Hand-over note: regional hospital group, outpatient departments

They want a wheeled guide robot in the figure of a nurse, with a cap, a head and two arms. It greets patients, answers questions, reads the code on the appointment letter, prints a slip and leads people to their department. Reception staff can't leave the desk to do this. The group buys by public tender for several sites, and we would build 300 a year.

What they need:
- At most 600 mm wide, 520 mm deep with arms down, 1,650 mm tall and 50 kg.
- Everything a patient uses lies 700 to 1,250 mm above the floor, within reach from a wheelchair. Touch screen of at least 12 inches. Slips on their 58 mm paper rolls.
- It turns its head to a visitor, nods, and points with either arm. A hand may hold a 0.1 kg leaflet. An arm may press on a person with no more than 20 N at the hand.
- At least 0.8 m/s on level floors. It crosses 5 mm lift sills from rest, both ways, and climbs 1:12 ramps. It must notice people, trolleys and stairs.
- It stays upright on a 10° tilt.
- Ten hours on a charge at a mean 77 W. Their docks serve 37 V packs with 42 V at 3 A, through two contacts centred 88 and 112 mm above the floor. Recharged within 9 hours.
- Staff can stop it with one push. ISO 13482 applies.
- Indoor use, wiped daily with disinfectant.
- The tender scores upkeep: their own technicians must change the battery with hand tools while the robot stands.

Price level: middle. It must look finished, but it competes on price.

We have the usual means of a service robot maker: machining, sheet metal, welding, printing and electronics assembly in house. Suppliers do castings, extrusions, blown, formed and moulded plastics, rubber, composites, springs, gears, plating and paint.

## Design

**What the brief comes down to**

Three cases size the robot: a caster meeting a 5 mm sill from rest, a tall body on a base under 600 mm wide, and an arm that meets a person. At 300 a year, large tools must be few.

**Wheels that keep their grip at a sill**

1. *Two driven hub wheels, four swivel casters.* The 140 mm wheels stand 350 apart and turn the robot on the spot. At 820°/s they give 14.3 rad/s × 0.07 m = 1.0 m/s. A 1:12 ramp asks 402 N / 12 = 34 N, or 1.2 N m a wheel, against 3 N m rated.

2. *Sprung wheels, not rigid ones.* With rigid wheels, the front casters on a 5 mm sill would lift the drive wheels 5 × 194 / 366 = 2.7 mm off the floor, and the foot of a 1:12 ramp would leave them 172 × 194 / 366 / 12 = 7.6 mm above it. So each wheel sits in a milled 6061 carrier that slides 8 mm up and 10 mm down on two 10 mm rods. Its two ball bushings are 55 long, because the overhung wheel tries to tilt the carrier.

3. *Springs that put about half of the weight on the tyres.* Each spring (1.7 wire, 20 outside, 9 coils) has 1.54 N/mm and is pressed from 81 to 55, giving 40 N. Four springs and about 56 N of wheels and carriers load the tyres with 216 N. A 50 mm caster at a 5 mm sill needs 0.75 of its load. The casters share the other 402 - 216 = 186 N, so a pair carrying 100 N needs 75 N. Once it is up on the sill, the springs are up to 2.7 mm longer and the tyres still hold about 0.6 × 199 = 119 N.

4. *Rubber feet beside the wheels.* They hang 10 mm above the floor at x = ±249 and catch a sideways push. Against a forward push, the front casters stand 366 ahead of the rear ones, in a base 510 deep. With 306, about 40 N at screen height would tip the robot; with 366 it takes 402 × 0.16 / 1.06 = 61 N.

**A frame that stands without its skin**

5. *One steel column, not load-bearing shells.* The lower skirt must come off for the battery, so it can't hold up the torso. A 40 × 40 × 4 column, 830 long, fits a skirt only 180 wide at its narrowest and leaves both sides free for boards and cables. Under 50 N at 1,048 high the column bends less than 0.5 mm.

6. *Two 4 mm steel plates, 128 apart.* Six posts and the four guide rods join chassis and deck. The 5 kg battery lies between them. The lidar stands on the deck and looks out through a slot 190 to 218 high, over 270°. Column and harness stand in its blind sector.

**Seeing people and edges**

7. *Each hazard has its own sensor.* Lidar finds legs and trolleys, and four ultrasonic sensors watch lower down. Eight drop sensors flank the casters. From 0.3 m/s the robot stops in 45 mm. Square on to an edge, the inner front drop sensors see it 216 + 48 × tan 30° - 192 = 52 mm ahead of the trailing casters. It uses 1 m/s only on level floor that the floor camera has seen, up to 1.4 m ahead. Heavily loaded tyres leave the front casters light, and a 1.5 m/s² stop from reversing is about enough to lift them. So it reverses at 0.2 m/s and brakes at 0.7 m/s², in 0.2² / (2 × 0.7) = 0.03 m. The controller never lets it back down a ramp, whose 9.81 / 12 = 0.8 m/s² would bring back the 1.5.

**Arms that give way**

8. *Shoulder: geared servo with slip clutch.* The straight arm needs about 0.9 kg × 9.81 × 0.22 + 0.1 × 9.81 × 0.47 = 2.4 N m. A servo alone is rated at 1.5. A 24 tooth pinion on a 66 tooth gear raises that to about 4. Between its stops, 130° apart, the servo turns 130 × 2.75 = 358°, so its single-turn encoder still knows the angle. The clutch slips at 2 × 0.33 × 460 N × 0.0115 m = 3.5 N m. At 6 N m, a forearm bent to 90° would push straight ahead with 6 / 0.2 = 30 N. A ring encoder on the arm's side reads the angle after a slip.

9. *Elbow: servo direct.* With half of the arm's mass in the forearm it needs about 0.8 N m, against 1.5. Its current limit is set to those 1.5, as its 4.1 N m at stall would pinch 2.7 times as hard. An idler bearing carries the servo's back. An S355 stay hangs the elbow from the upper arm and leaves the forearm by a slot, whose ends are the stops.

10. *Neck: the same parts again.* Yaw uses the same servo and gear ratio on a hollow 30 mm shaft in two bearings, with stops at ±65°. For pitch, a 1.7 kg head centred about 130 above the axis needs 0.6 N m at 15°, against 1.5. No arm or neck axis has a brake, so a raised arm may come down when the stop cuts the servos. How fast is to be measured before release; if the gears' friction alone proves too little to slow it, the shoulder needs a brake or damper.

**A face, a screen and a slip within reach**

11. *The screen leans 27°* with its centre at 1,064, so it can be read sitting or standing. The code reader hangs below it. The 58 mm printer sits in the hip band behind a push-to-open door.

**Skins for 300 a year**

12. *Skirt and base formed, upper body moulded.* Injection tools for a skirt 450 wide would cost far too much at this volume. Vacuum-formed ABS needs one-sided tools but can't have bosses, so printed PA12 saddles are glued in. Chest, head, cap, arms and hip band need bosses and neat edges, and are moulded in ABS with walls of 2 to 2.5 and draft.

**Power, stop and cables**

13. *The pack is 37 V, 24 Ah.* It has 3 Ah cells. With 2.6 Ah cells of the same size it would hold 20.8 Ah, and 770 Wh / 77 W gives just 10 h with a new pack and nothing spare for ageing. Four converters feed the servos, computers, printer and sensors. The stop button on the upper back cuts the servos at once. The wheels brake at 1.5 m/s², or 0.7 in reverse, and lose power 0.8 s later through two relays in series. A key switch frees the wheels for pushing.

14. *Cables run through the joints.* The harness passes a 40 mm grommet in the deck and rises behind the column. Arm and head leads go through the hollow shafts.

**Making**

- Plates, ribs, brackets, yokes and links: laser cut, some bent; holes made in jigs.
- Column: sawn tube, welded to its plates and gussets.
- Shafts, housings, posts: turned. Gears: turned and hobbed. Carriers: milled.
- Skirt, base cover, rim: vacuum formed, routed, painted.
- Chest, hip band, screen housing, head, cap, arm shells, trims: moulded, painted.
- Hands, ears, saddles, seam strips, badge: PA12 printed. Eyes and lights: resin printed.
- Bought: hub motors, casters, servos, bearings, battery, computers, driver, converters, sensors, screen, printer.

**Assembly and service**

1. Casters, drop sensors and posts go on the chassis, then the wheels with their rods and springs.
2. Two clamps draw the deck, with column and lidar, down on the springs.
3. Rim, hem plate, converters, ribs, computer and power board follow.
4. The shoulder drives are built on their beam and set on the column; the neck drive follows on its own plate.
5. The harness is laid; hip band, upper skirt and chest close.
6. Arms, screen, head and cap go on.
7. Battery and driver shelf slide in from behind; base cover and lower skirt close last. Service starts here, with the robot standing.

**Check against the brief**

| Target | Verdict |
|---|---|
| 600 × 520 × 1,650 mm | Met: 545 × 510 × 1,478 |
| 50 kg | Met: 41 kg |
| Reach 700 to 1,250 mm | Met: printer door from 801, screen image up to 1,138 |
| 12 inch screen, 58 mm paper, code reading | Met for the screen: 13.3 inch. The printer takes 58 mm rolls about 30 across, and the reader QR codes; the group has yet to say if its rolls and letters match; if one doesn't, that unit must change |
| Head turns and nods, arms point, 0.1 kg leaflet | Met for the motions, with 2.4 of 3.5 N m at the shoulder; how a leaflet stays in the fixed hand is to be tested |
| 20 N at the hand | Missed when the elbow straightens: from a bend of 30° it presses 1.5 N m / 0.06 m = 25 N along the arm, in line with the shoulder's axis, where the clutch can't slip. When a forearm bent to 90° pushes straight ahead, the clutch slips at 3.5 N m / 0.2 m = 18 N, to be measured in this and other poses, as a dry clutch can vary by a tenth |
| 0.8 m/s | Met going forward: 1.0 where the floor camera sees level floor |
| 1:12 ramp | Met for climbing: 1.2 of 3 N m a wheel |
| 5 mm sill | To be tested: 119 N of grip for 75 N |
| People, trolleys, stairs | To be tested |
| 10° tilt | To be tested: an estimated 14° in the worst direction, the lean on its springs included |
| Ten hours at 77 W | Met: 37 × 24 / 77 = 11.5 h with a new pack. At 20.8 / 24 = 87% of its capacity it is back at 10 h and must be replaced, sooner with the wheel brakes' draw |
| Their docks, recharge in 9 h | Contacts met, at 88 and 112; recharge to be tested: 24 / 3 = 8 h, plus the slow end of the charge |
| One-push stop | Missed on a ramp, where it creeps on once the wheels have lost power; met for driving on level floors, where braking takes 1.0 / 1.5 = 0.67 s and power goes at 0.8 s; how fast a raised arm comes down is to be measured |
| ISO 13482, disinfectant | To be tested |
| Battery change while standing | Met: lower skirt, both halves of the base cover and shelf come off first |
| Middle price | Not costed |

Trade-offs I can't accept as they stand:
- Without drive power the shorted motors only slow it on a ramp, to an estimated 0.15 m/s. It must not be parked there. Each drive wheel needs a spring-applied brake that holds well over the ramp's 1.2 N m and that staff can free by hand, even with a flat pack; it will cost run time, and the pair must draw well under the 37 × 24 / 10 - 77 = 12 W that the pack can spare. Where it fits at the hub motor, and how the hand release reaches it, is to be worked out.
- A forward push of about 61 N at screen height tips it. It is no handrail, and a push test must show if that is enough.
- The straighter the elbow, the harder it presses along the arm. Its torque limit would have to fall with the angle, but below the 0.8 N m that the forearm needs it can't hold the arm out. Whether a force sensor or a hand that gives way solves this is to be worked out.
- An edge met askew leaves the drop sensors less lead. The 0.3 m/s forward and the 0.2 m/s in reverse must come down until the robot stops within the shortest lead, measured at a stair edge.
- The gap at the front of the elbow closes to about 4 mm, and a finger there still gets 1.5 N m / 0.036 m = 42 N. A soft sleeve must keep fingers out of it; how it folds with the arm and is wiped is to be worked out.

The model that follows has no wheel brakes, no elbow sleeve and nothing that limits the push of a straightening elbow. I hold back its release for these and for the tests above.

design.py (build123d, millimetres) builds the pieces and their assembly, and ends with product, the parts list, where each made piece names the folder of its shop programs. Its other words: bodies: what moves as one, the first standing still; joins: how the copies of a body hold; joints: a tree, each at 0 in the pose drawn; stops: copies that meet at the end of a range; couples: gears, screws, belts and cables; rolls: how it runs on the floor; springs: their two ends; cables: drawn only; order: each copy with the way it comes from, and how far; show: about six seconds of the product at work; along: threaded on before the wire is fixed; yearly: how many are made in a year; spec: the ratings, loads, sizes and flows of such a product; drives: what moves each axis; tools: tool points with their payload. Part 1 of 6:

FILE: design.py
"""Hospital nurse guide robot: two hub wheels, two neck axes and two axes in each arm. Left and right are the robot's own; its left is +x."""

import math
from functools import cache
from itertools import accumulate

from build123d import *


X, Y, Z = Vector(1, 0, 0), Vector(0, 1, 0), Vector(0, 0, 1)
FRONT, BACK = -1, 1
SIDES = (1, -1)

# ---------------------------------------------------------------- outer shapes
# Rows: height, centre x, half width, front y, back y, fullness (2 is an ellipse). Back depths
SKIRT = [(165, 0, 246, -176, 214, 3), (218, 0, 224, -163, 196, 3), (280, 0, 189, -145, 170, 2.8), (360, 0, 145, -121, 136, 2.5),
         (440, 0, 111, -100, 107, 2.3), (510, 0, 93, -88, 90, 2.2), (555, 0, 90, -85, 85, 2.2), (610, 0, 94, -86, 87, 2.2),
         (690, 0, 109, -93, 95, 2.2), (755, 0, 123, -100, 102, 2.3), (812, 0, 129, -102, 105, 2.3), (850, 0, 120, -97, 98, 2.3),
         (900, 0, 104, -87, 85, 2.3), (930, 0, 102, -86, 82, 2.3)]
CHEST = [(860, 0, 113, -93, 93, 2.2), (900, 0, 103, -87, 84, 2.2), (935, 0, 104, -87, 82, 2.3), (985, 0, 112, -92, 85, 2.5),
         (1040, 0, 139, -92, 88, 2.7), (1090, 0, 163, -84, 84, 2.9), (1125, 0, 174, -74, 76, 3), (1145, 0, 167, -66, 68, 3),
         (1156, 0, 146, -58, 59, 3), (1164, 0, 116, -49, 50, 2.8), (1168, 0, 70, -42, 42, 2.4)]
HEAD = [(1198, 0, 16, -38, 4, 2), (1204, 0, 34, -50, 30, 2), (1222, 0, 59, -63, 58, 2), (1246, 0, 77, -73, 80, 2.1),
        (1280, 0, 91, -80, 97, 2.2), (1320, 0, 97, -82, 104, 2.3), (1355, 0, 96, -81, 102, 2.3), (1380, 0, 90, -77, 96, 2.3),
        (1402, 0, 76, -66, 84, 2.2), (1419, 0, 50, -41, 61, 2.1), (1427, 0, 16, -6, 26, 2)]
BRIM = [(1366, 0, 95, -83, 102, 2.3), (1400, 0, 99, -86, 105, 2.3), (1430, 0, 103, -91, 107, 2.3), (1464, 0, 104, -94, 109, 2.3)]
CROWN = [(1370, 0, 96, -83, 102, 2.3), (1384, 0, 92, -80, 98, 2.3), (1404, 0, 87, -77, 95, 2.5), (1430, 0, 78, -68, 87, 2.7), (1452, 0, 70, -59, 79, 3),
         (1469, 0, 65, -52, 72, 3.2), (1476, 0, 59, -45, 65, 3.2), (1478, 0, 49, -35, 55, 3.2)]
UPPER_ARM = [(895, 178, 33, -32, 32, 2.5), (917, 179, 34, -33, 33, 2.5), (935, 181, 35, -34, 34, 2.4),
             (980, 185, 37, -36, 36, 2.4), (1060, 188, 40, -40, 40, 2.4), (1095, 187, 40, -40, 40, 2.4), (1120, 184, 33, -33, 33, 2.3),
             (1134, 183, 21, -20, 20, 2.1), (1140, 182, 7, -7, 7, 2)]
FOREARM = [(730, 150, 18, -20, 20, 2.2), (783, 160, 26, -26, 26, 2.3), (822, 167, 32, -30, 30, 2.4), (850, 173, 34, -31, 31, 2.4),
           (885, 177, 33, -31, 31, 2.5), (906, 178, 32, -30, 30, 2.8), (918, 178, 29, -28, 28, 2.8), (926, 178, 22, -22, 22, 2.5), (934, 178, 9, -8, 8, 2.4)]
PALM = [(658, 136, 7, -30, 30, 2.6), (672, 138, 13, -36, 36, 2.8), (700, 143, 18, -35, 34, 2.5), (724, 149, 19, -27, 26, 2.3), (740, 152, 18, -20, 20, 2.2)]
THUMB = [(648, 115, 2, -27, -23, 2), (653, 116, 6, -32, -18, 2), (678, 122, 9, -37, -17, 2), (700, 133, 12, -37, -9, 2), (722, 147, 9, -19, -1, 2)]
FINGERS = [(-25, 623), (-8, 613), (9, 618), (25, 632)]  # centre y, height of the tip
FINGER_R, KNUCKLE_Z = 7.5, 680
EAR = [(76, 33, 47), (90, 33, 47), (99, 31, 44), (106, 22, 32), (109, 8, 12)]  # x, half depth, half height
PLAN = [(0, -241), (45, -243), (100, -256), (150, -244), (205, -209), (250, -158), (272, -38), (256, 52), (214, 130), (160, 200), (86, 244), (0, 254)]
SKIRT_BACK_FULLNESS, SKIRT_DRAFT = 2.2, 3
COVER_TAPER_X, COVER_TAPER_Y, COVER_R = 0.092, 0.045, 20
RIM_Z, RIM_TOP, RIM_R, RIM_DRAFT = 30, 62, 10, 4
COVER_TOP, HEM_Z, SLOT_END_X = 190, 218, 190
COVER_SPLIT, SEAM_POST_D, SEAM_POST_H, ACCESS_D = 70, 36, 36, 9
FORMED_WALL, WALL, ARM_WALL, TRIM_T = 3, 2.5, 2, 2.5
DRAFT, BOSS_DRAFT, BOSS_WALL = 1, 0.6, 1.8  # of the mouldings
INSERT_L = {3: 6, 4: 8}  # brass heat-set inserts by their thread, in holes 1 wider
SEAM, BOND, TRIM_BOND, TAPE_T = 0.4, 0.1, 0.2, 0.5  # half the gap between two shells; glue lines; foam tape

# Edges seen from the front, from the middle outward: x, height, corner radius
HEM_EDGE = [(0, HEM_Z)]
BACK_HEM_EDGE = [(SLOT_END_X - 12, COVER_TOP + 1, 12), (SLOT_END_X, HEM_Z, 12)]
KNEE_EDGE = [(0, 499, 20), (41, 535, 60), (69, 563, 40), (130, 569)]
V_LOWER = [(0, 485, 26), (42, 524, 60), (70, 557, 40), (130, 564)]
V_UPPER = [(0, 518, 14), (40, 546, 60), (68, 569, 40), (130, 574)]
JEWEL = (509, 11, 9)  # height, half width, half height
JEWEL_RIM, JEWEL_DISH = 4, 1
HIP_EDGE = [(0, 787, 200), (58, 793, 40), (100, 812, 100), (160, 826)]
WAIST_EDGE = [(0, 876, 200), (46, 879, 40), (86, 897, 40), (140, 893)]
CHEST_TRIM_EDGE, CHEST_TRIM_H, CHEST_TRIM_T = [(0, 908, 200), (46, 913, 60), (130, 955)], 12, 3
EDGE_DEPTHS = (90, 84, 50, -60)  # from the seam to where a drafted edge passes through each of its corners
BRIM_EDGE = [(0, 1456, 300), (66, 1448, 90), (130, 1408)]

# ---------------------------------------------------------------- base
CHASSIS_Z, CHASSIS_T, CHASSIS_INSET, RIM_FLANGE = RIM_Z + FORMED_WALL, 4, 14, 32
CHASSIS_TOP = CHASSIS_Z + CHASSIS_T
POST_D, POST_L, POST_THREAD, DECK_T = 14, 128, 14, 4
DECK_Z = CHASSIS_TOP + POST_L
DECK_TOP = DECK_Z + DECK_T
DECK_CORNERS = [(52, -158, 15), (165, -76, 20), (165, 62, 20), (140, 132, 20), (70, 150, 20)]
WHEEL_D, WHEEL_W, TRACK, AXLE_Y = 140, 46, 350, -20  # 5.5 inch hub motors
AXLE_D, AXLE_FLATS, AXLE_PINCH = 16, 12, 0.2
ROD_X, ROD_PITCH, ROD_D, ROD_HOLE = 133, 76, 10, 12
CARRIER_W, CARRIER_L, CARRIER_DROP, CARRIER_TOP, CARRIER_R = 26, 102, 20, 40, 5
CLAMP_SEAT = AXLE_FLATS / 2 - AXLE_PINCH
AXLE_SLOT, CLAMP_PITCH, CLAMP_T, CLAMP_THREAD, CLAMP_POCKET = 16.2, 30, 6, 12, 50
BUSH_D, BUSH_L, BUSH_PLAY, BUSH_SEAT = 19, 55, 0.03, 56  # linear ball bushing LM10LUU
DROOP, BUMP, BUFFER_BORE = 10, 8, 9.7  # the foot of a 1:12 ramp lets the drive wheels down 7.6
SPRING_D, SPRING_WIRE, SPRING_COILS, SPRING_FREE = 20, 1.7, 9, 81  # the drive wheels carry half of the weight, for grip at a lift's sill
BUFFER_T = WHEEL_D / 2 - CARRIER_DROP - DROOP - CHASSIS_TOP
SPRING_Z = WHEEL_D / 2 + CARRIER_TOP
BUMP_TUBE = (15, 11, DECK_Z - SPRING_Z - BUMP - BUFFER_T)
CASTER_D, CASTER_H, CASTER_TRAIL, CASTER_HOLE, CASTER_MOUTH, CASTER_PITCH = 50, 68, 14, 84, 72, 36
BRACKET_T, BRACKET_SPAN, BRACKET_L, BRACKET_CORNER, BRACKET_NOSE = 4, 86, 136, 8, 25
BRACKET_FRONT, BRACKET_BACK = 14, 44  # its feet stand behind the swivel, so that the caster reaches the rim
TIP_FOOT, TIP_STUD = (20, 20), (6, 8)  # across, long
LENS_D, LENS_PITCH, SIGHT, RIM_SIGHT = 8, 14, (27, 11), (32, 30)  # a drop sensor's two lenses, and their openings in chassis and rim
WEDGE_TILT, WEDGE_H, WEDGE_NOSE, WEDGE_TAIL, WEDGE_T = 30, 11, 9, 18, 3  # the front pair look out under the rim
WASHER = (9, 4.3, 0.8)  # ISO 7089 M4
BATTERY, BATTERY_Y, BATTERY_FLANGE = (190, 150, 72), 47, (166, 178, 3)
SHELF, SHELF_Y = (236, 204), 45
SHELF_RISE, SHELF_T, PANEL_T, BOARD_RISE, BOARD_T = 75, 4, 2, 8, 1.6
SHELF_TOP = CHASSIS_TOP + SHELF_RISE + SHELF_T
HEM_RISE, HEM_T = 50, 3
COVER_RISE = COVER_TOP - FORMED_WALL - DECK_TOP
HEM_TOP = DECK_TOP + HEM_RISE + HEM_T
HEM_FIXINGS = {FRONT: (108, -108, 26), BACK: (48, 160, 16)}  # the lower skirt's screws: x, y of the angle's face, height over the hem plate
HEM_ANGLE_W, HEM_ANGLE_FOOT, HEM_ANGLE_H = 26, 26, 34
LIDAR_Y, LIDAR_D, LIDAR_H = -115, 72, 47
SONAR_Z, SONAR_X, SONAR_D, SONAR_PITCH, REAR_SONAR_Z = 103, 175, 14, 28, 155
DOCK_Y, DOCK_Z, DOCK_PITCH, DOCK_BOSS_D, CHARGE_X = 253, 100, 24, 16, 48
CONTACT, COUNTERSINK = (70, 12, 2), 6.7
RELEASE_AT, RELEASE_RECESS, RELEASE_CUP_D, RELEASE_RIM_D, RELEASE_L = (46, 239, 143), 31, 36, 43, 54  # key switch that frees the wheels
HARNESS_Y, HARNESS_D, FAN_Y = 78, 40, 142
POWER_BOARD, SENSOR_BOARD, EYE_BOARD = (130, 176), (140, 64), (44, 86)
POWER_Z, POWER_RISE = 362, 50  # the power board stands before the column, where every socket and fuse is in reach


def both(*points):
    """Each point and its mirror image across x = 0."""
    return [(side * x, *rest) for x, *rest in points for side in SIDES]


def both_turned(*places):
    """Each place (x, y, turn) and its mirror image."""
    return [(side * x, y, side * turn) for x, y, turn in places for side in SIDES]


def at_each(places, points):
    """Points that are given in a place's own frame, at each of the places (x, y, turn)."""
    return [tuple(Vector(x, y) + Vector(point).rotate(Axis.Z, turn))[:2] for x, y, turn in places for point in points]


def grid(dx, dy, x=0, y=0):
    """The corners of a rectangle, or the two ends of a line."""
    return sorted({(x + i * dx / 2, y + j * dy / 2) for i in SIDES for j in SIDES})


def polar(r, angle):
    return (r * math.cos(math.radians(angle)), r * math.sin(math.radians(angle)))


def bolt_circle(d):
    return [polar(d / 2, 45 + 90 * k) for k in range(4)]


# Hole patterns in plan
BRACKETS = both_turned((112, -206, 0), (128, 160, 135))  # x, y, turn; unturned, the base's edge lies toward -y
CASTERS = [(x, y) for x, y, _ in BRACKETS]
BRACKET_FEET = grid(118, 16, 0, 29)
TIP_FEET = both((249, AXLE_Y))
RODS = [(side * ROD_X, y) for side in SIDES for _, y in grid(0, ROD_PITCH, 0, AXLE_Y)]
POSTS = both((32, -68), (108, -80), (130, 78))
RIM_HOLES = both((12, -218), (213, -168), (210, 90), (98, 213), (18, 230))
BATTERY_HOLES = grid(150, 164, 0, BATTERY_Y)
SHELF_HOLES = both((110, -40), (110, 106))
COVER_HOLES = both((84, -106), (150, -36), (148, 82), (106, 126))
SEAM_POSTS = both((223, 64))
HEM_ANGLE_HOLES = grid(0, 14, 18)
HEM_HOLES = both((80, -15), (80, 112))
LIDAR_HOLES = grid(40, 40, 0, LIDAR_Y)
# A drop sensor on either side of each caster, outside its swing; the outer front pair also lead the drive wheels
WEDGES, SIGHTS = both_turned((47, -216, 0)), both_turned((177, -201, 33), (60, 225, 168), (189, 122, 123))
CONVERTERS = [(78, 58, 90), (138, 20, 90), (-78, 58, -90), (-138, 20, -90)]
DRIVER_AT, IMU_AT, SENSOR_AT = (-56, 66, -90), (102, 50, 90), (0, -88)
WEDGE_HOLES = grid(20, 0, 0, 13)
POWER_HOLES = grid(118, 164) + grid(118, 0)
SENSOR_HOLES = grid(130, 54)
FAN_HOLES = grid(50, 50)
# First pin of each socket on the boards
POWER_SOCKETS = {"battery": (43, -71), "wheels": (-43, -72), "link": (6, 83),
                 "dock": (56, -34), "cord": (56, -17), "button": (56, 12), "computers": (56, 39), "printer": (56, 51), "sensors": (56, 63),
                 "servos": (-59, -32), "brake": (-58, -14), "stop": (-58, 10), "release": (-58, 27), "left phases": (-57, 44), "right phases": (-57, 62)}
# Cores between power board and sensor board: RESTART and KEEP are the controller's outputs, the others are read through dividers
LINK_CORES = ["HOLD", "ARMS", "DRIVES", "RESTART", "MIDDLE", "KEEP", "KEY", "VSW", "DOCK", "CORD"]
SENSOR_ROW = [*(f"sonar {n}" for n in range(1, 5)), *(f"drop {n}" for n in range(1, 9))]
SENSOR_SOCKETS = {"supply": (-48, 24), "inertial": (-30, 24), "link": (14, 24), "beacon": (-2, 24), "fan": (50, 24),
                  **{name: (10 * k - 57, -24) for k, name in enumerate(SENSOR_ROW)}}
EYE_SOCKET, EAR_SOCKET = (-1, -28), (-1, 28)
# Boxed units: length over the ears, width, height
DROP_SENSOR, CONVERTER, DRIVER, IMU = (46, 14, 12), (84, 44, 22), (150, 92, 31), (56, 28, 12)
SERVO_INTERFACE, AMPLIFIER, MICROPHONE = (70, 32, 14), (70, 32, 12), (70, 16, 6)
EAR_T, EAR_L, DRIVER_SOCKET_PITCH, DRIVER_SOCKET_Z = 2, 9, 17, 16

# ---------------------------------------------------------------- column and torso
COLUMN, COLUMN_WALL, COLUMN_R, COLUMN_L = 40, 4, 6, 830
FOOT, FOOT_T, FOOT_HOLES = 100, 6, grid(80, 80)
CAPITAL, CAPITAL_T, CAPITAL_HOLES = 76, 6, grid(60, 56)
CAPITAL_DOWELS, CAPITAL_DOWEL = grid(60, 0), (4, 10)
GUSSET = (26, 36, 4)
COLUMN_Z = DECK_TOP + FOOT_T
BEAM_Z, BEAM_T, BEAM_W = COLUMN_Z + COLUMN_L + CAPITAL_T, 4, 72
RIB_Y, RIB_T, RIB_L, RIB_H = COLUMN / 2, 4, 176, 36
LOWER_RIB_Z, KNEE_RIB_Z, UPPER_RIB_Z, HIP_RIB_Z, CHEST_RIB_Z = 445, 645, 765, 850, 965
RIB_LEVELS = (KNEE_RIB_Z, UPPER_RIB_Z, HIP_RIB_Z, CHEST_RIB_Z)
LAP, LAP_T, LAP_PLAY, STRIP_W = 7, 2, 0.3, 12  # a lap lies behind each seam of the skirt
LOWER_STRIP, UPPER_STRIP = (235, 555), (575, 805)  # from, to
RIB_SCREW_X, BACK_BOSS_X, FRONT_BOSS_X, BOSS_FLOOR = 10, 48, 76, 3
SHELL_SPACER, SHELL_FIXINGS = 70, both((FRONT_BOSS_X, HIP_RIB_Z), (FRONT_BOSS_X, CHEST_RIB_Z))  # spacers keep the moulded bosses short
COMPUTER_Z, COMPUTER, COMPUTER_PLATE_Z = 342, 170, 254
MINI_ITX_HOLES = [(6.35, 10.16), (163.83, 33.02), (6.35, 165.1), (163.83, 165.1)]  # Mini-ITX, from the corner between sockets and card slot
COMPUTER_HOLES = [(COMPUTER / 2 - x, y - COMPUTER / 2) for x, y in MINI_ITX_HOLES]
VENT_LEVELS, VENT_L, VENT_W, SCREW_PORT_D = (330, 345, 360, 375, 390), 80, 7, 10
SIDE_UNIT_Z, RISER_OFFSET = 925, 6
DOOR_X, DOOR_Z, DOOR_W, DOOR_H, PAPER_SLOT = 23, 823, 76, 48, (60, 2.5)  # for 58 mm paper
PRINTER = Location((DOOR_X, -92.5, DOOR_Z), (0, 0, 7)) * Rot(85, 0, 0)  # the face of its lid, z out of it
PRINTER_W, PRINTER_H, PRINTER_DEPTH, PRINTER_SEAT, ROLL_D = 72, 52, 50, -10, 30
DOOR_CREASE = (96, 2.5, 1)  # long, wide, deep: it runs on from the paper slot, past both sides of the door
LID_W, LID_T, LID_HINGE, DOOR_SWING_GAP = 62, 4, -12, 2
LATCH_PUSH, LATCH_ROOM, LATCH_GAP = 4, 3, 0.8  # degrees that the lid goes in to unlatch
DIMPLE = (DOOR_X - 21, DOOR_Z + 8, 14)  # x, height, across
LID_TOP = DOOR_H / 2 - PAPER_SLOT[1]
PRINTER_HOLES, PRINTER_PILOT_L = grid(50, 0, 0, 32), 8
CHEST_TOP = CHEST[-1][0] - SEAM
CHEST_SCREWS, CHEST_SCREW_Y, NECK_HOLE = both((80, 1146)), -25, 72.2
PEDESTAL_TOP, PEDESTAL_Y, CHEST_EDGE_R = 1102, (-170, -50), 3.8
DEPTH_Z, DEPTH_Y, DEPTH_SLOT_X, DEPTH_LENS_X = 1155, -43, -42, 16
DEPTH_SLOT, DEPTH_LENS_D, DEPTH_BODY = (36, 7), 8, (120, 9, 10)
DEPTH_HOLES, SPEAKER_HOLES = grid(132, 0, 0, -1), grid(61, 0)
STOP_AT, SPEAKER_AT, SPEAKER_D = (0, 85, 1048), (0, 73, 998), 50
PANEL_HOLE, PANEL_NOTCH, PANEL_WALL, PANEL_RECESS = 22.3, (3.2, 13), 3, 38  # 22 mm panel units, cut-out to IEC 60947-5-1
PORT_PITCH = 34
PORTS = [(x, 73, 938) for x in (0, PORT_PITCH, -PORT_PITCH)]  # power button, network, USB
PANELS = [(STOP_AT, 1), (PORTS[0], 2 * PORT_PITCH)]  # middle, spread

SCREEN_TILT, SCREEN_W, SCREEN_H, SCREEN_T, BEZEL_WALL = 27, 324, 206, 24, 3
SCREEN = Location((0, -142, 1064), (90 - SCREEN_TILT, 0, 0))
ACTIVE, PANEL = (294, 166), (304, 180, 5)
BEZEL_DIMPLE = (0, 93, 5)  # x, up the face, across
VESA = grid(75, 75)  # VESA 75, M4
BEZEL_SCREWS = [(side * (SCREEN_W / 2 - 1.5), v, -19) for side in SIDES for v in (-70, 50)]
SCREEN_ARM_Z, SCREEN_BRACKET_W, SCREEN_FOOT_HOLES = 997, 90, grid(20, 20, 0, 968)
TABLET, TABLET_X, TABLET_HOLES, TABLET_SOCKETS = (72, 126), 108, grid(62, 116), [13 * (k - 3.5) for k in range(8)]
SCREEN_RIBS, SCREEN_PADS, PAD_D, PAD_T, PAD_SQUEEZE = 140, grid(100, 168) + grid(290, 168), 10, 2, 0.6
TRAY_H, TRAY_BOSS, TABLET_Z = 10, (11, 6.2, 7), -17
PANEL_BACK = -WALL - TAPE_T - PANEL[2]
FLOOR_CAMERA, FLOOR_CAMERA_X, FLOOR_LEAD = (90, 18, 10), 100, (90, -78)
FLOOR_CAMERA_HOLES = grid(45, 0, FLOOR_CAMERA_X, -92)
POD, POD_FACE, POD_HOLES = (72, 56, 34), -4, grid(44, 0, 0, -88)
POD_V = -SCREEN_H / 2 - SEAM - POD[1] / 2
RADIO_AT, RADIO = (-124, -70, 1194), (56, 40, 56)
RADIO_HOLES, RADIO_LID_HOLES = grid(18, 0, RADIO_AT[0], 88), [(-22, 21), (22, -21)]

# ---------------------------------------------------------------- joints
SERVO_L, SERVO_W, SERVO_H, SERVO_NOSE = 46.5, 28.5, 34, 11.25
HORN_D, HORN_H, HORN_HOLES = 18, 4, bolt_circle(12)
SERVO_FACE_HOLES, SERVO_SIDE_HOLES = grid(40, 22, 12), grid(12, 24, 0, 16)
# From stop to stop (130 degrees) a geared servo turns just under once, so its encoder knows the joint's angle
MODULE, PINION_TEETH, SHOULDER_TEETH, YAW_TEETH, BACKLASH = 1, 24, 66, 66, 0.15
GEAR_W, PINION_HUB, PINION_W, PINION_PILOT = 6, 3, 6, 5
SHOULDER_CENTRES, YAW_CENTRES = (MODULE * (PINION_TEETH + teeth) / 2 for teeth in (SHOULDER_TEETH, YAW_TEETH))
BEARING_W, SPIGOT_H, LEAD_IN, PRESS = 7, 2.5, 0.5, 0.01
HUB_HOLES, HUB_D, HUB_BORE, HUB_THREAD = grid(14, 22), 34, 14, 7
HUB_DOWELS, HUB_DOWEL, HORN_PIN = grid(0, 25), (3, 8), (5, 6)
SHOULDER_PIN, YAW_PIN, PIN_PRESS = (6, 40, 24), (5, 18, 9), 0.03  # across, long, depth in the housing
# Housings: outside, length above the plate, spigot, bearing seat, bore between the seats, bolt circle
SHOULDER_HOUSING, YAW_HOUSING = (50, 45, 32, 28, 25, 40), (60, 34, 46, 42, 39, 54)

SHOULDER_DIP = 20
SHOULDER = Location((152, 0, 1090), (0, 90 + SHOULDER_DIP, 0))  # z runs outward along the axis, x down the side of the chest
SHOULDER_SEAT = -SHOULDER_HOUSING[1]
SHAFT_D, SHAFT_BORE, SHAFT_FACE, SHAFT_FLANGE, SHAFT_END, SHAFT_FLAT, SHAFT_THREAD = 15, 8, 12, 6, -73, 6, 14
CLUTCH_BORE, CLUTCH_FLATS = SHAFT_D + 0.2, 2 * SHAFT_FLAT + 0.04  # broached flats leave half a degree of play
# Slip clutch: 460 N on two linings of 11.5 mean radius at a friction of 0.33 give 3.5 N m; the nut sets it
CLUTCH_D, SHIM_T, CLUTCH_PLATE_T, LINING_T, DISC_SPRING_T, CLUTCH_NUT_T = 30, 1.5, 2, 1.5, 4.6, 5
CLUTCH = list(accumulate((SHOULDER_SEAT - SPIGOT_H, -SHIM_T, -CLUTCH_PLATE_T, -LINING_T, -GEAR_W, -LINING_T, -CLUTCH_PLATE_T, -DISC_SPRING_T, -CLUTCH_NUT_T)))
BEARING_SPACER = (19, SHAFT_D + 0.2, SHOULDER_HOUSING[1] + SPIGOT_H - 2 * BEARING_W)
SHOULDER_STOP_R, SHOULDER_STOP_AT, SHOULDER_NOTCH = 20.5, 140, 73  # stops at -25 and 105 degrees
# A bridge on the beam carries a bearing for the pinion's stub, and the head of an encoder that reads the arm's side of the clutch
PINION_STUB, STUB_BEARING, STUB_FLANGE = (5, 8.5), (11, 5), (12.5, 1)  # across, long
BRIDGE, BRIDGE_OFFSET, BRIDGE_T, BRIDGE_RISE = (28, 56), -3, 4, 12
BRIDGE_HOLES, READ_HEAD_HOLES = grid(0, 44, 2), grid(0, 10, -12)  # from the pinion's axis
BRIDGE_FACE = SHOULDER_SEAT - BEAM_T - BRIDGE_RISE - BRIDGE_T
ENCODER_RING, ENCODER_TRACK_R, ENCODER_GAP = (50, CLUTCH_D + 0.1, 4), 22, 0.8
READ_HEAD, READ_HEAD_AT, READ_CHIP = (20, 18, 3), (-18, 0), (5, 5, 0.7)  # the head points at the axis, with its chip over the middle of the track

# The elbow's axis lies ahead of the arm's middle, so that the full forearm folds to a right angle under the ring, and its domed top turns inside the upper arm
ELBOW_X, ELBOW_Y, ELBOW_Z, ELBOW_POSE, WRIST_Z = 178, -9, 892, 8, 741
RING_Z, RING_H, RING_T = 917.5, 18, 2.5
LINK_T, LINK_W, YOKE_GAP, YOKE_REACH, YOKE_LEG_W, YOKE_END, IDLER_D = 3, 32, SERVO_H + 2 * HORN_H, 36, 22, 13, 10
UPPER_LINK_T, UPPER_LINK_R, UPPER_LINK_END, LINK_HEAD_R, SERVO_PLATE_T = 6, 9, (-6, 73), 24, 4
IDLER_W, FORK_PLAY = 4, 1  # the servo goes into its yoke with play, which the idler bearing is pressed in to take up
# The elbow's yoke reaches round the servo from behind. It hangs on a stay, which leaves the forearm by a slot that the upper arm covers
ELBOW_REACH, ELBOW_YOKE_W, ELBOW_YOKE_HOLES, ELBOW_YOKE_DOWELS = 22, 20, grid(26, 10), grid(12, 0)
STAY_Y, STAY_T, STAY_NECK, STAY_FOOT = LINK_W / 2, 4, 16, 35
STAY_SCREWS, STAY_DOWELS, STAY_THREAD = (10, 60), (20, 50), 9  # along the link's edge, from its end
ELBOW_SLOT, ELBOW_SLOT_ENDS = 26, {FRONT: 24.3, BACK: 30}  # its ends, over the axis, stop the forearm at 92 and -5 degrees
UPPER_ARM_SCREWS, ARM_SPACER, ARM_COLLAR = [(184, 958), (192, 1040)], 35, 53
FOREARM_SCREWS, FOREARM_LINK_Y, FOREARM_SPACER = [(168, 830), (161, 795)], ELBOW_Y + SERVO_W / 2, 20
WRIST_SCREW, WRIST_SPIGOT, WRIST_PLAY = (154, 758), 25, 0.2

PITCH_Z, COLLAR_R, COLLAR_MOUTH, NECK_RISE, NECK_PLATE_T = 1188, 38, 30, 70, 3
NECK_TOP = BEAM_Z + BEAM_T + NECK_RISE + NECK_PLATE_T
NECK_HOLES = grid(92, 44)
YAW_SHAFT_D, YAW_BORE, YAW_GEAR_BORE, YAW_GEAR_HUB, YAW_GEAR_HOLES = 30, 16, 12, 4.5, bolt_circle(23)
YAW_SHAFT_TOP, YAW_SHAFT_END = PITCH_Z - YOKE_REACH - LINK_T - NECK_TOP, -SPIGOT_H - 0.2  # end float, so that the bearings are never pinched
YAW_SPACER = (HUB_D, YAW_SHAFT_D + 0.2, YAW_HOUSING[1] + SPIGOT_H - 2 * BEARING_W)  # backs the upper inner ring while the shaft is pressed in
YAW_STOPS, YAW_PIN_Z = [polar(25.5, -90 + side * 76) for side in SIDES], 40  # stops at 65 degrees

# ---------------------------------------------------------------- head
HEAD_SPLIT, HEAD_PLATE_Y, FACE_SPACER = 10, SERVO_W / 2, 60
HEAD_SEAM = [(-9, 1150), (-9, 1206, 10), (-2, 1223, 60), (4, 1247, 150), (HEAD_SPLIT, 1290, 150), (HEAD_SPLIT, 1480)]  # y, height, radius: along the widest line
FACE_SCREWS, HEAD_SCREWS = both((50, 1258), (45, 1370)), both((30, 1275), (25, 1358))
EYE_X, EYE_Z, EYE_W, EYE_UP, EYE_DOWN = 41, 1306, 26, 39, 24
PUPIL_X, PUPIL_Z, PUPIL = 39, 1308, (11, 20)
EYE_BOARD_Y, EYE_BOARD_Z, EYE_BOARD_HOLES = -42, 1313, grid(0, 78)
MOUTH_Z, MOUTH_W = 1247, 30
NOSE = [(1263, 0, 12, -75, -60, 2), (1270, 0, 15, -81, -58, 2), (1276, 0, 16, -83, -58, 2), (1288, 0, 14, -82, -60, 2), (1306, 0, 12, -78, -62, 2)]
EAR_Y, EAR_Z, EAR_LIGHT = 14, 1324, (-6, 1344, 4, 11)
CAMERA_Z, CAMERA_D, CAMERA_L, CAMERA_Y, CAMERA_HOLES = 1392, 14, 24, -51, grid(28, 0)
MICROPHONE_Y, MICROPHONE_Z, DUCT = -53, 1249.5, (7, 2.5)
MICROPHONE_PORTS = grid(22, 0, 0, MICROPHONE_Z)
LAMP_X, LAMP_D, LAMP_L = 91, 5, 7.6
CAP_Z, BRIM_FALL = 1376, [(-130, 1480), (10, 1432), (130, 1414)]  # y, height: the brim falls toward the back
CAP_FOLD, CAP_POSTS, CAP_POST_Z = 3.5, both((30, -2)), 1434
BADGE_Z, BADGE_D, CROSS = 1426, 38, (28, 7)

# ---------------------------------------------------------------- features
PITCHES = {2.5: 0.45, 3: 0.5, 4: 0.7, 5: 0.8, 6: 1, 8: 1.25}
PILOT = 2.3  # for 2.9 tapping screws
CUT, KEEP = Mode.SUBTRACT, Mode.INTERSECT


def at_z(z, points):
    return [Vector(x, y, z) for x, y in points]


def at_y(y, points):
    return [Vector(x, y, z) for x, z in points]


def at_x(x, points):
    return [Vector(x, y, z) for y, z in points]


def shifted(points, dx=0, dy=0):
    return [(x + dx, y + dy, *rest) for x, y, *rest in points]


def placed(place, *points):
    return [(place * Pos(point)).position for point in points]


def pegs(points, way, d, length):
    return [Solid.make_cylinder(d / 2, length, Plane(point, z_dir=way)) for point in points]


def drill(points, way, d, depth):
    add(pegs(points, way, d, depth), mode=CUT)


def drill_blind(points, way, d, depth):
    """Holes that end in a 118 degree point."""
    drill(points, way, d, depth)
    add([Solid.make_cone(d / 2, 0, 0.3 * d, Plane(Vector(point) + way * depth, z_dir=way)) for point in points], mode=CUT)


def tap_blind(points, way, d, depth):
    drill_blind(points, way, d - PITCHES[d], depth + 3 * PITCHES[d])
    drill(points, way, d, depth)


def ream_blind(points, way, d, depth):
    drill_blind(points, way, d - 0.2, depth + 1)
    drill(points, way, d, depth + 0.8)


def pierce(points, d):
    """Round holes in the open sketch."""
    with Locations(*points):
        Circle(d / 2, mode=CUT)


def window(points, width, height, r):
    with Locations(*points):
        RectangleRounded(width, height, r, mode=CUT)


def block(xs, ys, zs):
    low, high = zip(*map(sorted, (xs, ys, zs)))
    return Solid.make_box(*(b - a for a, b in zip(low, high)), Plane(low))


def outline(corners):
    """A face through corners (x, y) or (x, y, radius)."""
    spots, ends, edges = [Vector(*c[:2]) for c in corners], [], []
    for k, corner in enumerate(corners):
        here = spots[k]
        back, on = (spots[k - 1] - here).normalized(), (spots[(k + 1) % len(spots)] - here).normalized()
        half, r = math.acos(max(back.dot(on), -1)) / 2, corner[2] if len(corner) > 2 else 0
        middle = here + (back + on).normalized() * (r / math.sin(half) - r) if r else None
        if back.dot(on) > -1 + 1e-9:
            ends.append((here + back * (r / math.tan(half)), middle, here + on * (r / math.tan(half))))
    for k, (start, middle, end) in enumerate(ends):
        edges.append(Edge.make_line(ends[k - 1][2], start))
        if middle is not None:
            edges.append(Edge.make_three_point_arc(start, middle, end))
    face = Face(Wire(edges))
    return face if face.normal_at().Z > 0 else -face


def symmetric(half):
    """Corners of the left half, followed by their mirror images."""
    return [*half, *((-x, *rest) for x, *rest in reversed(half) if x)]


def oval(x, y, half_width, half_height):
    with BuildSketch() as sketch:
        with Locations((x, y)):
            Ellipse(half_width, half_height)
    return sketch.face()


def along_y(face, y0, y1):
    """A face drawn in x and z, extruded from y0 to y1."""
    return Solid.extrude(Plane.XZ.offset(-y0) * face, Y * (y1 - y0))


def along_x(face, x0, x1):
    return Solid.extrude(Plane.YZ.offset(x0) * face, X * (x1 - x0))


def band_face(lower, upper, gap=0):
    """What lies between two edges, seen from the front."""
    lower, upper = shifted(lower, dy=gap), shifted(upper, dy=-gap)
    return outline(symmetric([*lower, (300, lower[-1][1]), (300, upper[-1][1]), *reversed(upper)]))


def band(lower, upper, side, gap=0):
    return along_y(band_face(lower, upper, gap), side * SEAM, side * 300)


def turn_profile(profile):
    """Revolves corners (diameter, z) about the z axis."""
    revolve(Plane.XZ * outline([(d / 2, *rest) for d, *rest in profile]), Axis.Z)


def bent_section(line, t, r=None):
    """The edge of a strip that is bent along a centre line, with an inside radius of r or one thickness."""
    spots, r = [Vector(*p) for p in line], r or t
    ways = [(b - a).normalized() for a, b in zip(spots, spots[1:])]
    flanks = {1: [], -1: []}
    for k, spot in enumerate(spots):
        before, after = ways[max(k - 1, 0)], ways[min(k, len(ways) - 1)]
        mitre, turn = Z.cross(before + after) / (1 + before.dot(after)), before.cross(after).Z
        for side, flank in flanks.items():
            corner = spot + mitre * (side * t / 2)
            flank.append((corner.X, corner.Y, 0 if abs(turn) < 1e-9 else r if turn * side > 0 else r + t))
    return outline(flanks[1] + flanks[-1][::-1])


def gear_face(teeth):
    """Involute spur teeth of 20 degrees, one of them on +x."""
    pitch, pressure = MODULE * teeth / 2, math.radians(20)
    base, root, tip = pitch * math.cos(pressure), pitch - 1.25 * MODULE, pitch + MODULE
    foot = max(base, root)

    def flank(r, tooth, side):
        roll = math.acos(min(base / r, 1))
        half = (math.pi * MODULE / 2 - BACKLASH) / (2 * pitch) + math.tan(pressure) - pressure - math.tan(roll) + roll
        return polar(r, 360 * tooth / teeth + side * math.degrees(half))

    edges = []
    for k in range(teeth):
        for side in SIDES:
            edges.append(Edge.make_three_point_arc(*(flank(r, k, side) for r in (foot, pitch, tip))))
            if foot > root:
                edges.append(Edge.make_line(flank(root, k, side), flank(foot, k, side)))
        edges += [Edge.make_line(flank(tip, k, -1), flank(tip, k, 1)), Edge.make_line(flank(root, k, 1), flank(root, k + 1, -1))]
    face = Face(Wire.combine(edges)[0])
    return face if face.normal_at().Z > 0 else -face


# ---------------------------------------------------------------- sculpted bodies
def eased(rows, count):
    """Rows at even steps, on curves that pass through the given ones and never overshoot them."""
    steps = [math.hypot(b[0] - a[0], max(abs(v - u) for u, v in zip(a[1:5], b[1:5]))) for a, b in zip(rows, rows[1:])]
    rates = [[(v - u) / h for u, v in zip(a, b)] for a, b, h in zip(rows, rows[1:], steps)]
    slopes = [rates[0], *([2 * p * q / (p + q) if p * q > 0 else 0 for p, q in zip(a, b)] for a, b in zip(rates, rates[1:])), rates[-1]]
    out = []
    for i in range(count):
        s, k = i * sum(steps) / (count - 1), 0
        while k < len(steps) - 1 and s > steps[k]:
            s, k = s - steps[k], k + 1
        t, h = s / steps[k], steps[k]
        out.append([(1 + 2 * t) * (1 - t) ** 2 * a + t * (1 - t) ** 2 * h * p + t * t * (3 - 2 * t) * b + t * t * (t - 1) * h * q
                    for a, b, p, q in zip(rows[k], rows[k + 1], slopes[k], slopes[k + 1])])
    return out


def superellipse(angle, fullness):
    c, s = polar(1, angle)
    return polar((abs(c) ** fullness + abs(s) ** fullness) ** (-1 / fullness), angle)


def lofted(sections, inset, closed):
    """A solid through level sections of points, moved inward square to its surface."""
    wires = []
    for i, points in enumerate(sections):
        below, above, last = sections[max(i - 1, 0)], sections[min(i + 1, len(sections) - 1)], len(points) - 1
        runs = [points[(k + 1) % len(points)] - points[k - 1] if closed else points[min(k + 1, last)] - points[max(k - 1, 0)] for k in range(len(points))]
        normals = [run.cross(b - a).normalized() for run, a, b in zip(runs, below, above)]
        rise = sum(n.Z for n in normals) / len(normals)
        moved = [p - (Vector(n.X, n.Y) * ((1 - n.Z * rise) / (1 - n.Z ** 2)) + Z * rise) * inset for p, n in zip(points, normals)]
        curve = Edge.make_spline(moved, periodic=closed, parameters=list(range(len(moved) + closed)))
        wires.append(Wire([curve] if closed else [curve, Edge.make_line(moved[-1], moved[0])]))
    return Solid.make_loft(wires)


def skin(rows, inset=0, count=20):
    sections = [[Vector(x + half * u, (front + back) / 2 + (back - front) / 2 * v, z) for u, v in (superellipse(angle, n) for angle in range(30, 390, 15))]
                for z, x, half, front, back, n in eased(rows, count)]
    return lofted(sections, inset, True)


@cache
def chest_skin(inset=0):
    return skin(CHEST, inset, 30)


def skirt_skin(side, inset=0):
    """The skirt's front or back, with draft, running on a little past the seam."""
    sections = []
    for z, _, half, front, back, n in eased(SKIRT, 30):
        depth, fullness = (-front, n) if side == FRONT else (back, SKIRT_BACK_FULLNESS)
        unit = [(1, -0.28), *(superellipse(angle, fullness) for angle in range(0, 181, 15)), (-1, -0.28)]
        sections.append([Vector(side * u * (half - depth * v * math.tan(math.radians(SKIRT_DRAFT))), side * depth * v, z) for u, v in unit])
    return lofted(sections, inset, False)


def ear_skin(inset=0):
    rows = [(x - inset * (k > 1), depth - inset, height - inset) for k, (x, depth, height) in enumerate(EAR)]
    return Solid.make_loft([(Plane.YZ.offset(x) * oval(EAR_Y, EAR_Z, depth, height)).outer_wire() for x, depth, height in eased(rows, 10)])


@cache
def plan_points():
    curve = Edge.make_spline([Vector(*p) for p in symmetric(PLAN)], periodic=True)
    spots = [(curve @ (k / 48), Z.cross(curve % (k / 48))) for k in range(48)]
    return [[Vector(a.X - b.X, a.Y + b.Y) / 2 for a, b in zip(spots[k % 48], spots[-k % 48])] for k in range(18, 66)]  # both sides alike


def plan(inset, z=0, taper=0):
    """The base's outline, moved inward; taper runs from 0 at the rim to 1 at the top of the cover."""
    points = [point + inward * inset for point, inward in plan_points()]
    points = [Vector(p.X * (1 - COVER_TAPER_X * taper), p.Y * (1 - COVER_TAPER_Y * taper), z) for p in points]
    return Wire([Edge.make_spline(points, periodic=True, parameters=list(range(len(points) + 1)))])


def cover_line(z, inset=0):
    return plan(1 + inset, z, (z - RIM_TOP) / (COVER_TOP - RIM_TOP))


def cover_body(inset, bottom):
    arc = [polar(COVER_R - inset, angle) for angle in range(0, 91, 15)]
    shoulder = [cover_line(COVER_TOP - COVER_R + up, COVER_R - out) for out, up in arc]
    return Solid.make_loft([cover_line(bottom, inset), shoulder[0]]).fuse(Solid.make_loft(shoulder))


def rim_body(inset, top):
    def line(z, more):
        return plan(more + (RIM_TOP - z) * math.tan(math.radians(RIM_DRAFT)), z)

    bilge = [line(RIM_Z + RIM_R - down, RIM_R - out) for out, down in (polar(RIM_R - inset, angle) for angle in range(90, -1, -15))]
    return Solid.make_loft(bilge).fuse(Solid.make_loft([bilge[-1], line(top, inset)]))


@cache
def sonar_places():
    """Three places on the front of the base cover and one behind, with z pointing out."""
    places = []
    for x, y, z in ((0, -240, SONAR_Z), (SONAR_X, -225, SONAR_Z), (-SONAR_X, -225, SONAR_Z), (0, 250, REAR_SONAR_Z)):
        curve = cover_line(z).edge()
        u = min((k / 960 for k in range(960)), key=lambda u: (curve @ u - Vector(x, y, z)).length)
        places.append(Plane(curve @ u, x_dir=curve % u, z_dir=(curve % u).cross(Z)).location)
    return places


def ear_holes(size, x=0, y=0, turn=0):
    """The two fixing holes of a boxed unit."""
    return shifted([polar(side * (size[0] - EAR_L) / 2, turn) for side in SIDES], x, y)


def front_bosses(points, y, within, d=8, depth=12):
    """Bosses from a front shell back to y, for tapping screws."""
    add([boss & within for boss in pegs(at_y(y, points), -Y, d, 200)])
    drill(at_y(y, points), -Y, PILOT, depth)


def back_bosses(points, y, within, screw_d):
    """Wells from a back shell forward to y, with a screw's seat at the bottom."""
    add([boss & within for boss in pegs(at_y(y, points), Y, 2 * screw_d + 5, 200)])
    drill(at_y(y + BOSS_FLOOR, points), Y, 2 * screw_d + 1, 200)
    drill(at_y(y, points), Y, screw_d * 1.2, BOSS_FLOOR)


def lean(length, draft=DRAFT):
    return length * math.tan(math.radians(draft))


def cones(points, way, d, length, draft=BOSS_DRAFT):
    """Pegs that widen along their way."""
    return [Solid.make_cone(d / 2, d / 2 + lean(length, draft), length, Plane(point, z_dir=way)) for point in points]


def drafted(face_at, y0, y1, draft=DRAFT):
    """A prism along y that widens from y0 to y1; face_at gives its section, in x and z, grown by so much."""
    wide = Plane.XZ.offset(-y1) * face_at(lean(y1 - y0, draft))
    return Solid.extrude_taper(wide, Y * (y0 - y1), draft)


def ridge(inset=0):
    """What is cut away over a flat that crosses a seam, so that both halves have draft."""
    return along_x(outline(symmetric([(0, -inset), (120, -inset - lean(120)), (120, 60)])), -200, 200)


def cored_bosses(seats, way, within, bore, wall=BOSS_WALL, parallel=8):
    """Moulded bosses from their seats to the shell, cored down to its wall; the bore is parallel where a tapping screw grips."""
    for seat in seats:
        point, normal = min(((p, n) for p, n in within.find_intersection_points(Axis(seat, way)) if (p - seat).dot(way) > 0), key=lambda hit: (hit[0] - seat).length)
        square, length = abs(normal.dot(way)), (point - seat).length
        depth = round(length - (1 + bore / 2 * math.sqrt(1 - square ** 2)) / square, 1)
        add(cones([seat], way, bore + 2 * wall, length + 15)[0] & within)
        if parallel:
            drill([seat], way, bore, depth if depth < parallel + 2 else parallel)
        if depth >= parallel + 2:
            add(cones([seat + way * parallel], way, bore, depth - parallel, -BOSS_DRAFT), mode=CUT)


def insert_bosses(points, y, within, d=3):
    """Bosses from a moulded front shell back to y, for heat-set inserts; the tapered hole has the insert's size at half its length."""
    cored_bosses(at_y(y, points), -Y, within, d + 1 + lean(INSERT_L[d], BOSS_DRAFT), (d + 1) / 2, 0)


def well_d(screw_d):
    return 2 * screw_d + 1.5


def screw_wells(seats, way, within, screw_d):
    """Moulded wells from their seats out through the shell, with a screw's seat at the bottom."""
    add([boss & within for boss in cones(seats, way, well_d(screw_d) + 2 * BOSS_WALL, 120, DRAFT)])
    add(cones([seat + way * BOSS_FLOOR for seat in seats], way, well_d(screw_d), 120, DRAFT), mode=CUT)
    drill(seats, way, screw_d * 1.2, BOSS_FLOOR)


def mirrored(piece, about=Plane.YZ):
    with BuildPart() as part:
        add(piece)
        mirror(about=about, mode=Mode.REPLACE)
    return part.part


# ---------------------------------------------------------------- formed shells
def rim_opening():
    """The floor of the rim is open, with notches for the casters and the drop sensors"""
    with BuildSketch() as sketch:
        add(Face(plan(RIM_FLANGE)))
        with Locations(*CASTERS):
            Circle(CASTER_HOLE / 2)
        with Locations(*each(level(0, SIGHTS), Pos(0, 7)), *each(level(0, WEDGES), Pos(0, -2))):
            RectangleRounded(*RIM_SIGHT, 5)
    return sketch.sketch


def make_bottom_rim():
    with BuildPart() as part:
        add(rim_body(0, RIM_TOP))
        add(rim_body(FORMED_WALL, RIM_TOP + 5), mode=CUT)
        extrude(rim_opening(), RIM_TOP, Z, mode=CUT)
        drill(at_z(RIM_Z, TIP_FEET), Z, TIP_STUD[0] + 1, FORMED_WALL)
        drill(at_z(RIM_Z, RIM_HOLES + SEAM_POSTS), Z, 5, FORMED_WALL)
    return part.part

def cover_opening():
    """Clears lidar, column, harness and spacers as the halves slide on"""
    with BuildSketch() as sketch:
        lidar, foot, (spacer_x, front), (_, back) = LIDAR_D / 2 + 1, FOOT / 2 + 6, HEM_HOLES[0], HEM_HOLES[-1]
        add(outline(symmetric([(lidar, LIDAR_Y - lidar, lidar - 1), (lidar, -foot, 8), (spacer_x + 7, front - 7, 8), (spacer_x + 7, back + 7, 6)])))
    return sketch.sketch


DOCK_BOSSES = [*grid(0, DOCK_PITCH, 0, DOCK_Z), *both((CHARGE_X, DOCK_Z))]  # two contacts, the charge socket, the receiver of the dock's beacon


def cover_half(side):
    with BuildPart() as part:
        add(cover_body(0, RIM_TOP + 2 * SEAM))
        add(cover_body(FORMED_WALL, RIM_TOP - 5), mode=CUT)
        extrude(Plane.XY.offset(COVER_TOP) * cover_opening(), 2 * FORMED_WALL, both=True, mode=CUT)
        drill(at_z(COVER_TOP, COVER_HOLES), -Z, 5, FORMED_WALL)
        add([place * hole for place in sonar_places() for hole in pegs(at_z(5, grid(SONAR_PITCH, 0)), -Z, SONAR_D, 15)], mode=CUT)
        drill(at_y(DOCK_Y, DOCK_BOSSES), -Y, DOCK_BOSS_D, 20)
        drill(at_y(DOCK_Y, [RELEASE_AT[::2]]), -Y, RELEASE_CUP_D, 20)
        add(block((-300, 300), (COVER_SPLIT + side * SEAM, side * 300), (0, HEM_Z)), mode=KEEP)
    return part.part


def make_base_cover_front():
    return cover_half(FRONT)


def make_base_cover_back():
    return cover_half(BACK)


def skirt_half(lower, upper, side, openings=None):
    with BuildPart() as part:
        add(skirt_skin(side))
        add(band(lower, upper, side, SEAM), mode=KEEP)
        add(skirt_skin(side, FORMED_WALL), mode=CUT)
        if openings:
            extrude(Plane.XZ * openings, 300, Y, mode=CUT)
    return part.part


LOWER_PORT_LEVELS = (HEM_TOP + HEM_FIXINGS[BACK][2], LOWER_RIB_Z)
UPPER_PORT_LEVELS = (KNEE_RIB_Z, UPPER_RIB_Z)


def skirt_openings(port_levels, vent_levels=()):
    with BuildSketch() as sketch:
        with Locations(*both(*((BACK_BOSS_X, z) for z in port_levels))):
            Circle(SCREW_PORT_D / 2)
        for z in vent_levels:
            with Locations((0, z)):
                SlotOverall(VENT_L, VENT_W)
    return sketch.sketch


def make_lower_skirt_front():
    return skirt_half(HEM_EDGE, KNEE_EDGE, FRONT)


def make_lower_skirt_back():
    return skirt_half(BACK_HEM_EDGE, KNEE_EDGE, BACK, skirt_openings(LOWER_PORT_LEVELS, VENT_LEVELS))


def make_upper_skirt_front():
    return skirt_half(KNEE_EDGE, HIP_EDGE, FRONT)


def make_upper_skirt_back():
    return skirt_half(KNEE_EDGE, HIP_EDGE, BACK, skirt_openings(UPPER_PORT_LEVELS))


# ---------------------------------------------------------------- the skirt's saddles and strips; moulded trims, hip band and chest
RIB_SEATS = {FRONT: (FRONT_BOSS_X, RIB_Y), BACK: (BACK_BOSS_X, RIB_Y + RIB_T)}


def rib_bosses(side, z, within, seats=RIB_SEATS):
    x, y = seats[side][:2]
    if side == FRONT:
        front_bosses(both((x, z)), y, within, 11)
    else:
        back_bosses(both((x, z)), y, within, 4)


def saddle(side, z, seats=RIB_SEATS):
    """The strip that carries a skirt half's bosses, bonded in on a jig that stands for the ribs"""
    reach, inner = seats[side][0] + 12, skirt_skin(side, FORMED_WALL + 3)
    end = max((point for point, _ in inner.find_intersection_points(Axis((reach, 0, z), Y))), key=lambda point: side * point.Y)
    with BuildPart() as part:
        add(skirt_skin(side, FORMED_WALL + BOND))
        add(Solid.extrude(Plane.XY.offset(z - 12) * outline(symmetric([(0, 0), (2 * reach, 2 * end.Y), (2 * reach, side * 400)])), Z * 24), mode=KEEP)  # its ends point at the column
        add(inner, mode=CUT)
        rib_bosses(side, z, skirt_skin(side, FORMED_WALL + 1.5), seats)
    return part.part


def make_hem_front_saddle():
    return saddle(FRONT, HEM_TOP + HEM_FIXINGS[FRONT][2], HEM_FIXINGS)


def make_hem_back_saddle():
    return saddle(BACK, LOWER_PORT_LEVELS[0], HEM_FIXINGS)


def make_lower_front_saddle():
    return saddle(FRONT, LOWER_RIB_Z)


def make_lower_back_saddle():
    return saddle(BACK, LOWER_RIB_Z)


def make_knee_front_saddle():
    return saddle(FRONT, KNEE_RIB_Z)


def make_knee_back_saddle():
    return saddle(BACK, KNEE_RIB_Z)


def make_upper_front_saddle():
    return saddle(FRONT, UPPER_RIB_Z)


def make_upper_back_saddle():
    return saddle(BACK, UPPER_RIB_Z)


def patch(outer, inner, region, opening=None):
    """The layer between two skins, inside a region."""
    with BuildPart() as part:
        add(outer)
        add(region, mode=KEEP)
        add(inner, mode=CUT)
        if opening:
            add(opening, mode=CUT)
    return part.part


def side_lap(wall, root, levels):
    """A strip inside a front shell's left edge, whose tongue lies behind the back shell; root is the depth of its outer face under the skin."""
    inner = wall + LAP_PLAY + LAP_T
    with BuildPart() as part:
        add(patch(skirt_skin(FRONT, root), skirt_skin(FRONT, inner + 0.5), block((0, 300), (-STRIP_W, -SEAM), levels)))
        add(patch(skirt_skin(BACK, wall + LAP_PLAY), skirt_skin(BACK, inner), block((0, 300), (-SEAM, LAP), levels)))
    return part.part


@cache
def make_left_lower_seam_strip():
    return side_lap(FORMED_WALL, FORMED_WALL + BOND, LOWER_STRIP)


def make_right_lower_seam_strip():
    return mirrored(make_left_lower_seam_strip())


@cache
def make_left_upper_seam_strip():
    return side_lap(FORMED_WALL, FORMED_WALL + BOND, UPPER_STRIP)


def make_right_upper_seam_strip():
    return mirrored(make_left_upper_seam_strip())


def edge_strip(side, edge, way, start, end):
    """What lies between two distances beyond a moulded band's upper or lower edge, with draft toward the band's middle."""
    line = [(x, z + way * lean(depth, BOSS_DRAFT), *r) for (x, z, *r), depth in zip(edge, EDGE_DEPTHS)]
    face = band_face(*(shifted(line, dy=rise) for rise in sorted((way * start, way * end))))
    return Solid.extrude(Plane.XZ.offset(-side * SEAM) * face, Vector(0, side * 150, -way * lean(150, BOSS_DRAFT)))


def moulded_band(lower, upper, side, gap=0):
    return edge_strip(side, lower, -1, -gap, -200) & edge_strip(side, upper, 1, -gap, -200)


def make_v_trim_front():
    return patch(skirt_skin(FRONT, -TRIM_T), skirt_skin(FRONT, -TRIM_BOND), moulded_band(V_LOWER, V_UPPER, FRONT))


def make_v_trim_back():
    return patch(skirt_skin(BACK, -TRIM_T), skirt_skin(BACK, -TRIM_BOND), moulded_band(V_LOWER, V_UPPER, BACK))


def make_jewel():
    z, half_width, half_height = JEWEL
    dish = along_y(oval(0, z, half_width - JEWEL_RIM, half_height - JEWEL_RIM), 0, -200) - skirt_skin(FRONT, JEWEL_DISH - 2 * TRIM_T)
    return patch(skirt_skin(FRONT, -2 * TRIM_T), skirt_skin(FRONT, -TRIM_T - BOND), along_y(oval(0, *JEWEL), 0, -200), dish)


def make_chest_trim():
    return patch(chest_skin(-CHEST_TRIM_T), chest_skin(-BOND), moulded_band(CHEST_TRIM_EDGE, shifted(CHEST_TRIM_EDGE, dy=CHEST_TRIM_H), FRONT))


def door_prism(gap=0, sill_gap=0, top_gap=0):
    w, h = DOOR_W / 2 - gap, DOOR_H / 2
    return PRINTER * Solid.extrude(outline(symmetric([(w, sill_gap - h, 3), (w, h - top_gap, 3)])), Z * 20)


def hip_laps(side):
    """Each edge of the hip band, the way that its lap runs on, and the skin and wall of the shell that it lies behind."""
    return [(HIP_EDGE, -1, lambda inset: skirt_skin(side, inset), FORMED_WALL), (WAIST_EDGE, 1, chest_skin, WALL)]


def rib_wells(z):
    return at_y(RIB_Y + RIB_T, both((BACK_BOSS_X, z)))


def rib_fixings(side, z, within):
    if side == FRONT:
        insert_bosses(both((FRONT_BOSS_X, z)), RIB_Y - SHELL_SPACER, within)
    else:
        screw_wells(rib_wells(z), Y, within, 4)


def hip_band(side):
    """A step inside each edge runs on behind the next shell."""
    with BuildPart() as part:
        add(skirt_skin(side) & moulded_band(HIP_EDGE, WAIST_EDGE, side, SEAM))
        for edge, way, behind, wall in hip_laps(side):
            add(behind(wall + LAP_PLAY) & edge_strip(side, edge, way, -WALL, LAP))
            add(behind(wall + LAP_PLAY + LAP_T) & edge_strip(side, edge, way, -2 * WALL, 2 * LAP), mode=CUT)
        add(skirt_skin(side, WALL) & moulded_band(HIP_EDGE, WAIST_EDGE, side, SEAM + WALL), mode=CUT)
        rib_fixings(side, HIP_RIB_Z, skirt_skin(side, WALL / 2))
    return part.part


PRINTER_SEATS, PRINTER_WAY = placed(PRINTER, *at_z(PRINTER_SEAT, PRINTER_HOLES)), Plane(PRINTER).z_dir


def hip_front_moulding():
    bosses = cones([seat + PRINTER_WAY * (PRINTER_PILOT_L / 2) + Y * PRINTER_PILOT_L for seat in PRINTER_SEATS], -Y, PILOT + 2 * BOSS_WALL, 30)
    with BuildPart() as part:
        add(hip_band(FRONT))
        add([boss & skirt_skin(FRONT, WALL / 2) & PRINTER * block((-50, 50), (0, 50), (PRINTER_SEAT, 20)) for boss in bosses])
        add(door_prism(), mode=CUT)
        add(PRINTER * Solid.extrude(outline(symmetric([(DOOR_W / 2, -DOOR_H / 2, 3), (DOOR_W / 2, PRINTER_H / 2 + 0.5, 3)])), Z * -10), mode=CUT)
        length, width, depth = DOOR_CREASE
        add(PRINTER * Solid.extrude(slot_face(0, LID_TOP + 1, length, width).moved(Pos(0, 0, -8)), Z * 20) - skirt_skin(FRONT, depth), mode=CUT)
    return part.part


def make_hip_band_front():
    """The printer leans, so the pilot holes for its screws are drilled after moulding."""
    with BuildPart() as part:
        add(hip_front_moulding())
        drill_blind(PRINTER_SEATS, PRINTER_WAY, PILOT, PRINTER_PILOT_L)
    return part.part


def make_hip_band_back():
    return hip_band(BACK)


def make_printer_door():
    """Bonded to the printer's lid, which a push on the dimple unlatches; its slot runs on from the printer's mouth."""
    with BuildPart() as part:
        add(door_prism(0.3, DOOR_SWING_GAP, LATCH_GAP) & skirt_skin(FRONT))
        add(PRINTER * block((-PAPER_SLOT[0] / 2, PAPER_SLOT[0] / 2), (LID_TOP, DOOR_H), (0, 20)), mode=CUT)
        add(pegs(at_y(-80, [DIMPLE[:2]]), -Y, DIMPLE[2], 40)[0] - skirt_skin(FRONT, 1), mode=CUT)
    return part.part


def screen_slab(z0, z1):
    return SCREEN * block((-200, 200), (-200, 200), (z0, z1))


def pedestal(inset):
    """The hollow boss on the chest that the screen stands on"""
    def section(more):
        r = 6 - inset + more
        return outline(symmetric([(SCREEN_BRACKET_W / 2 + r, SCREEN_ARM_Z - 1 - r, r), (SCREEN_BRACKET_W / 2 + r, PEDESTAL_TOP - 6 + r, r)]))

    with BuildPart() as part:
        add(drafted(section, PEDESTAL_Y[0], PEDESTAL_Y[1] + inset) & screen_slab(-200, -SCREEN_T - inset))
        fillet(part.faces().sort_by(Axis.Y)[0].edges(), CHEST_EDGE_R - inset)
    return part.part
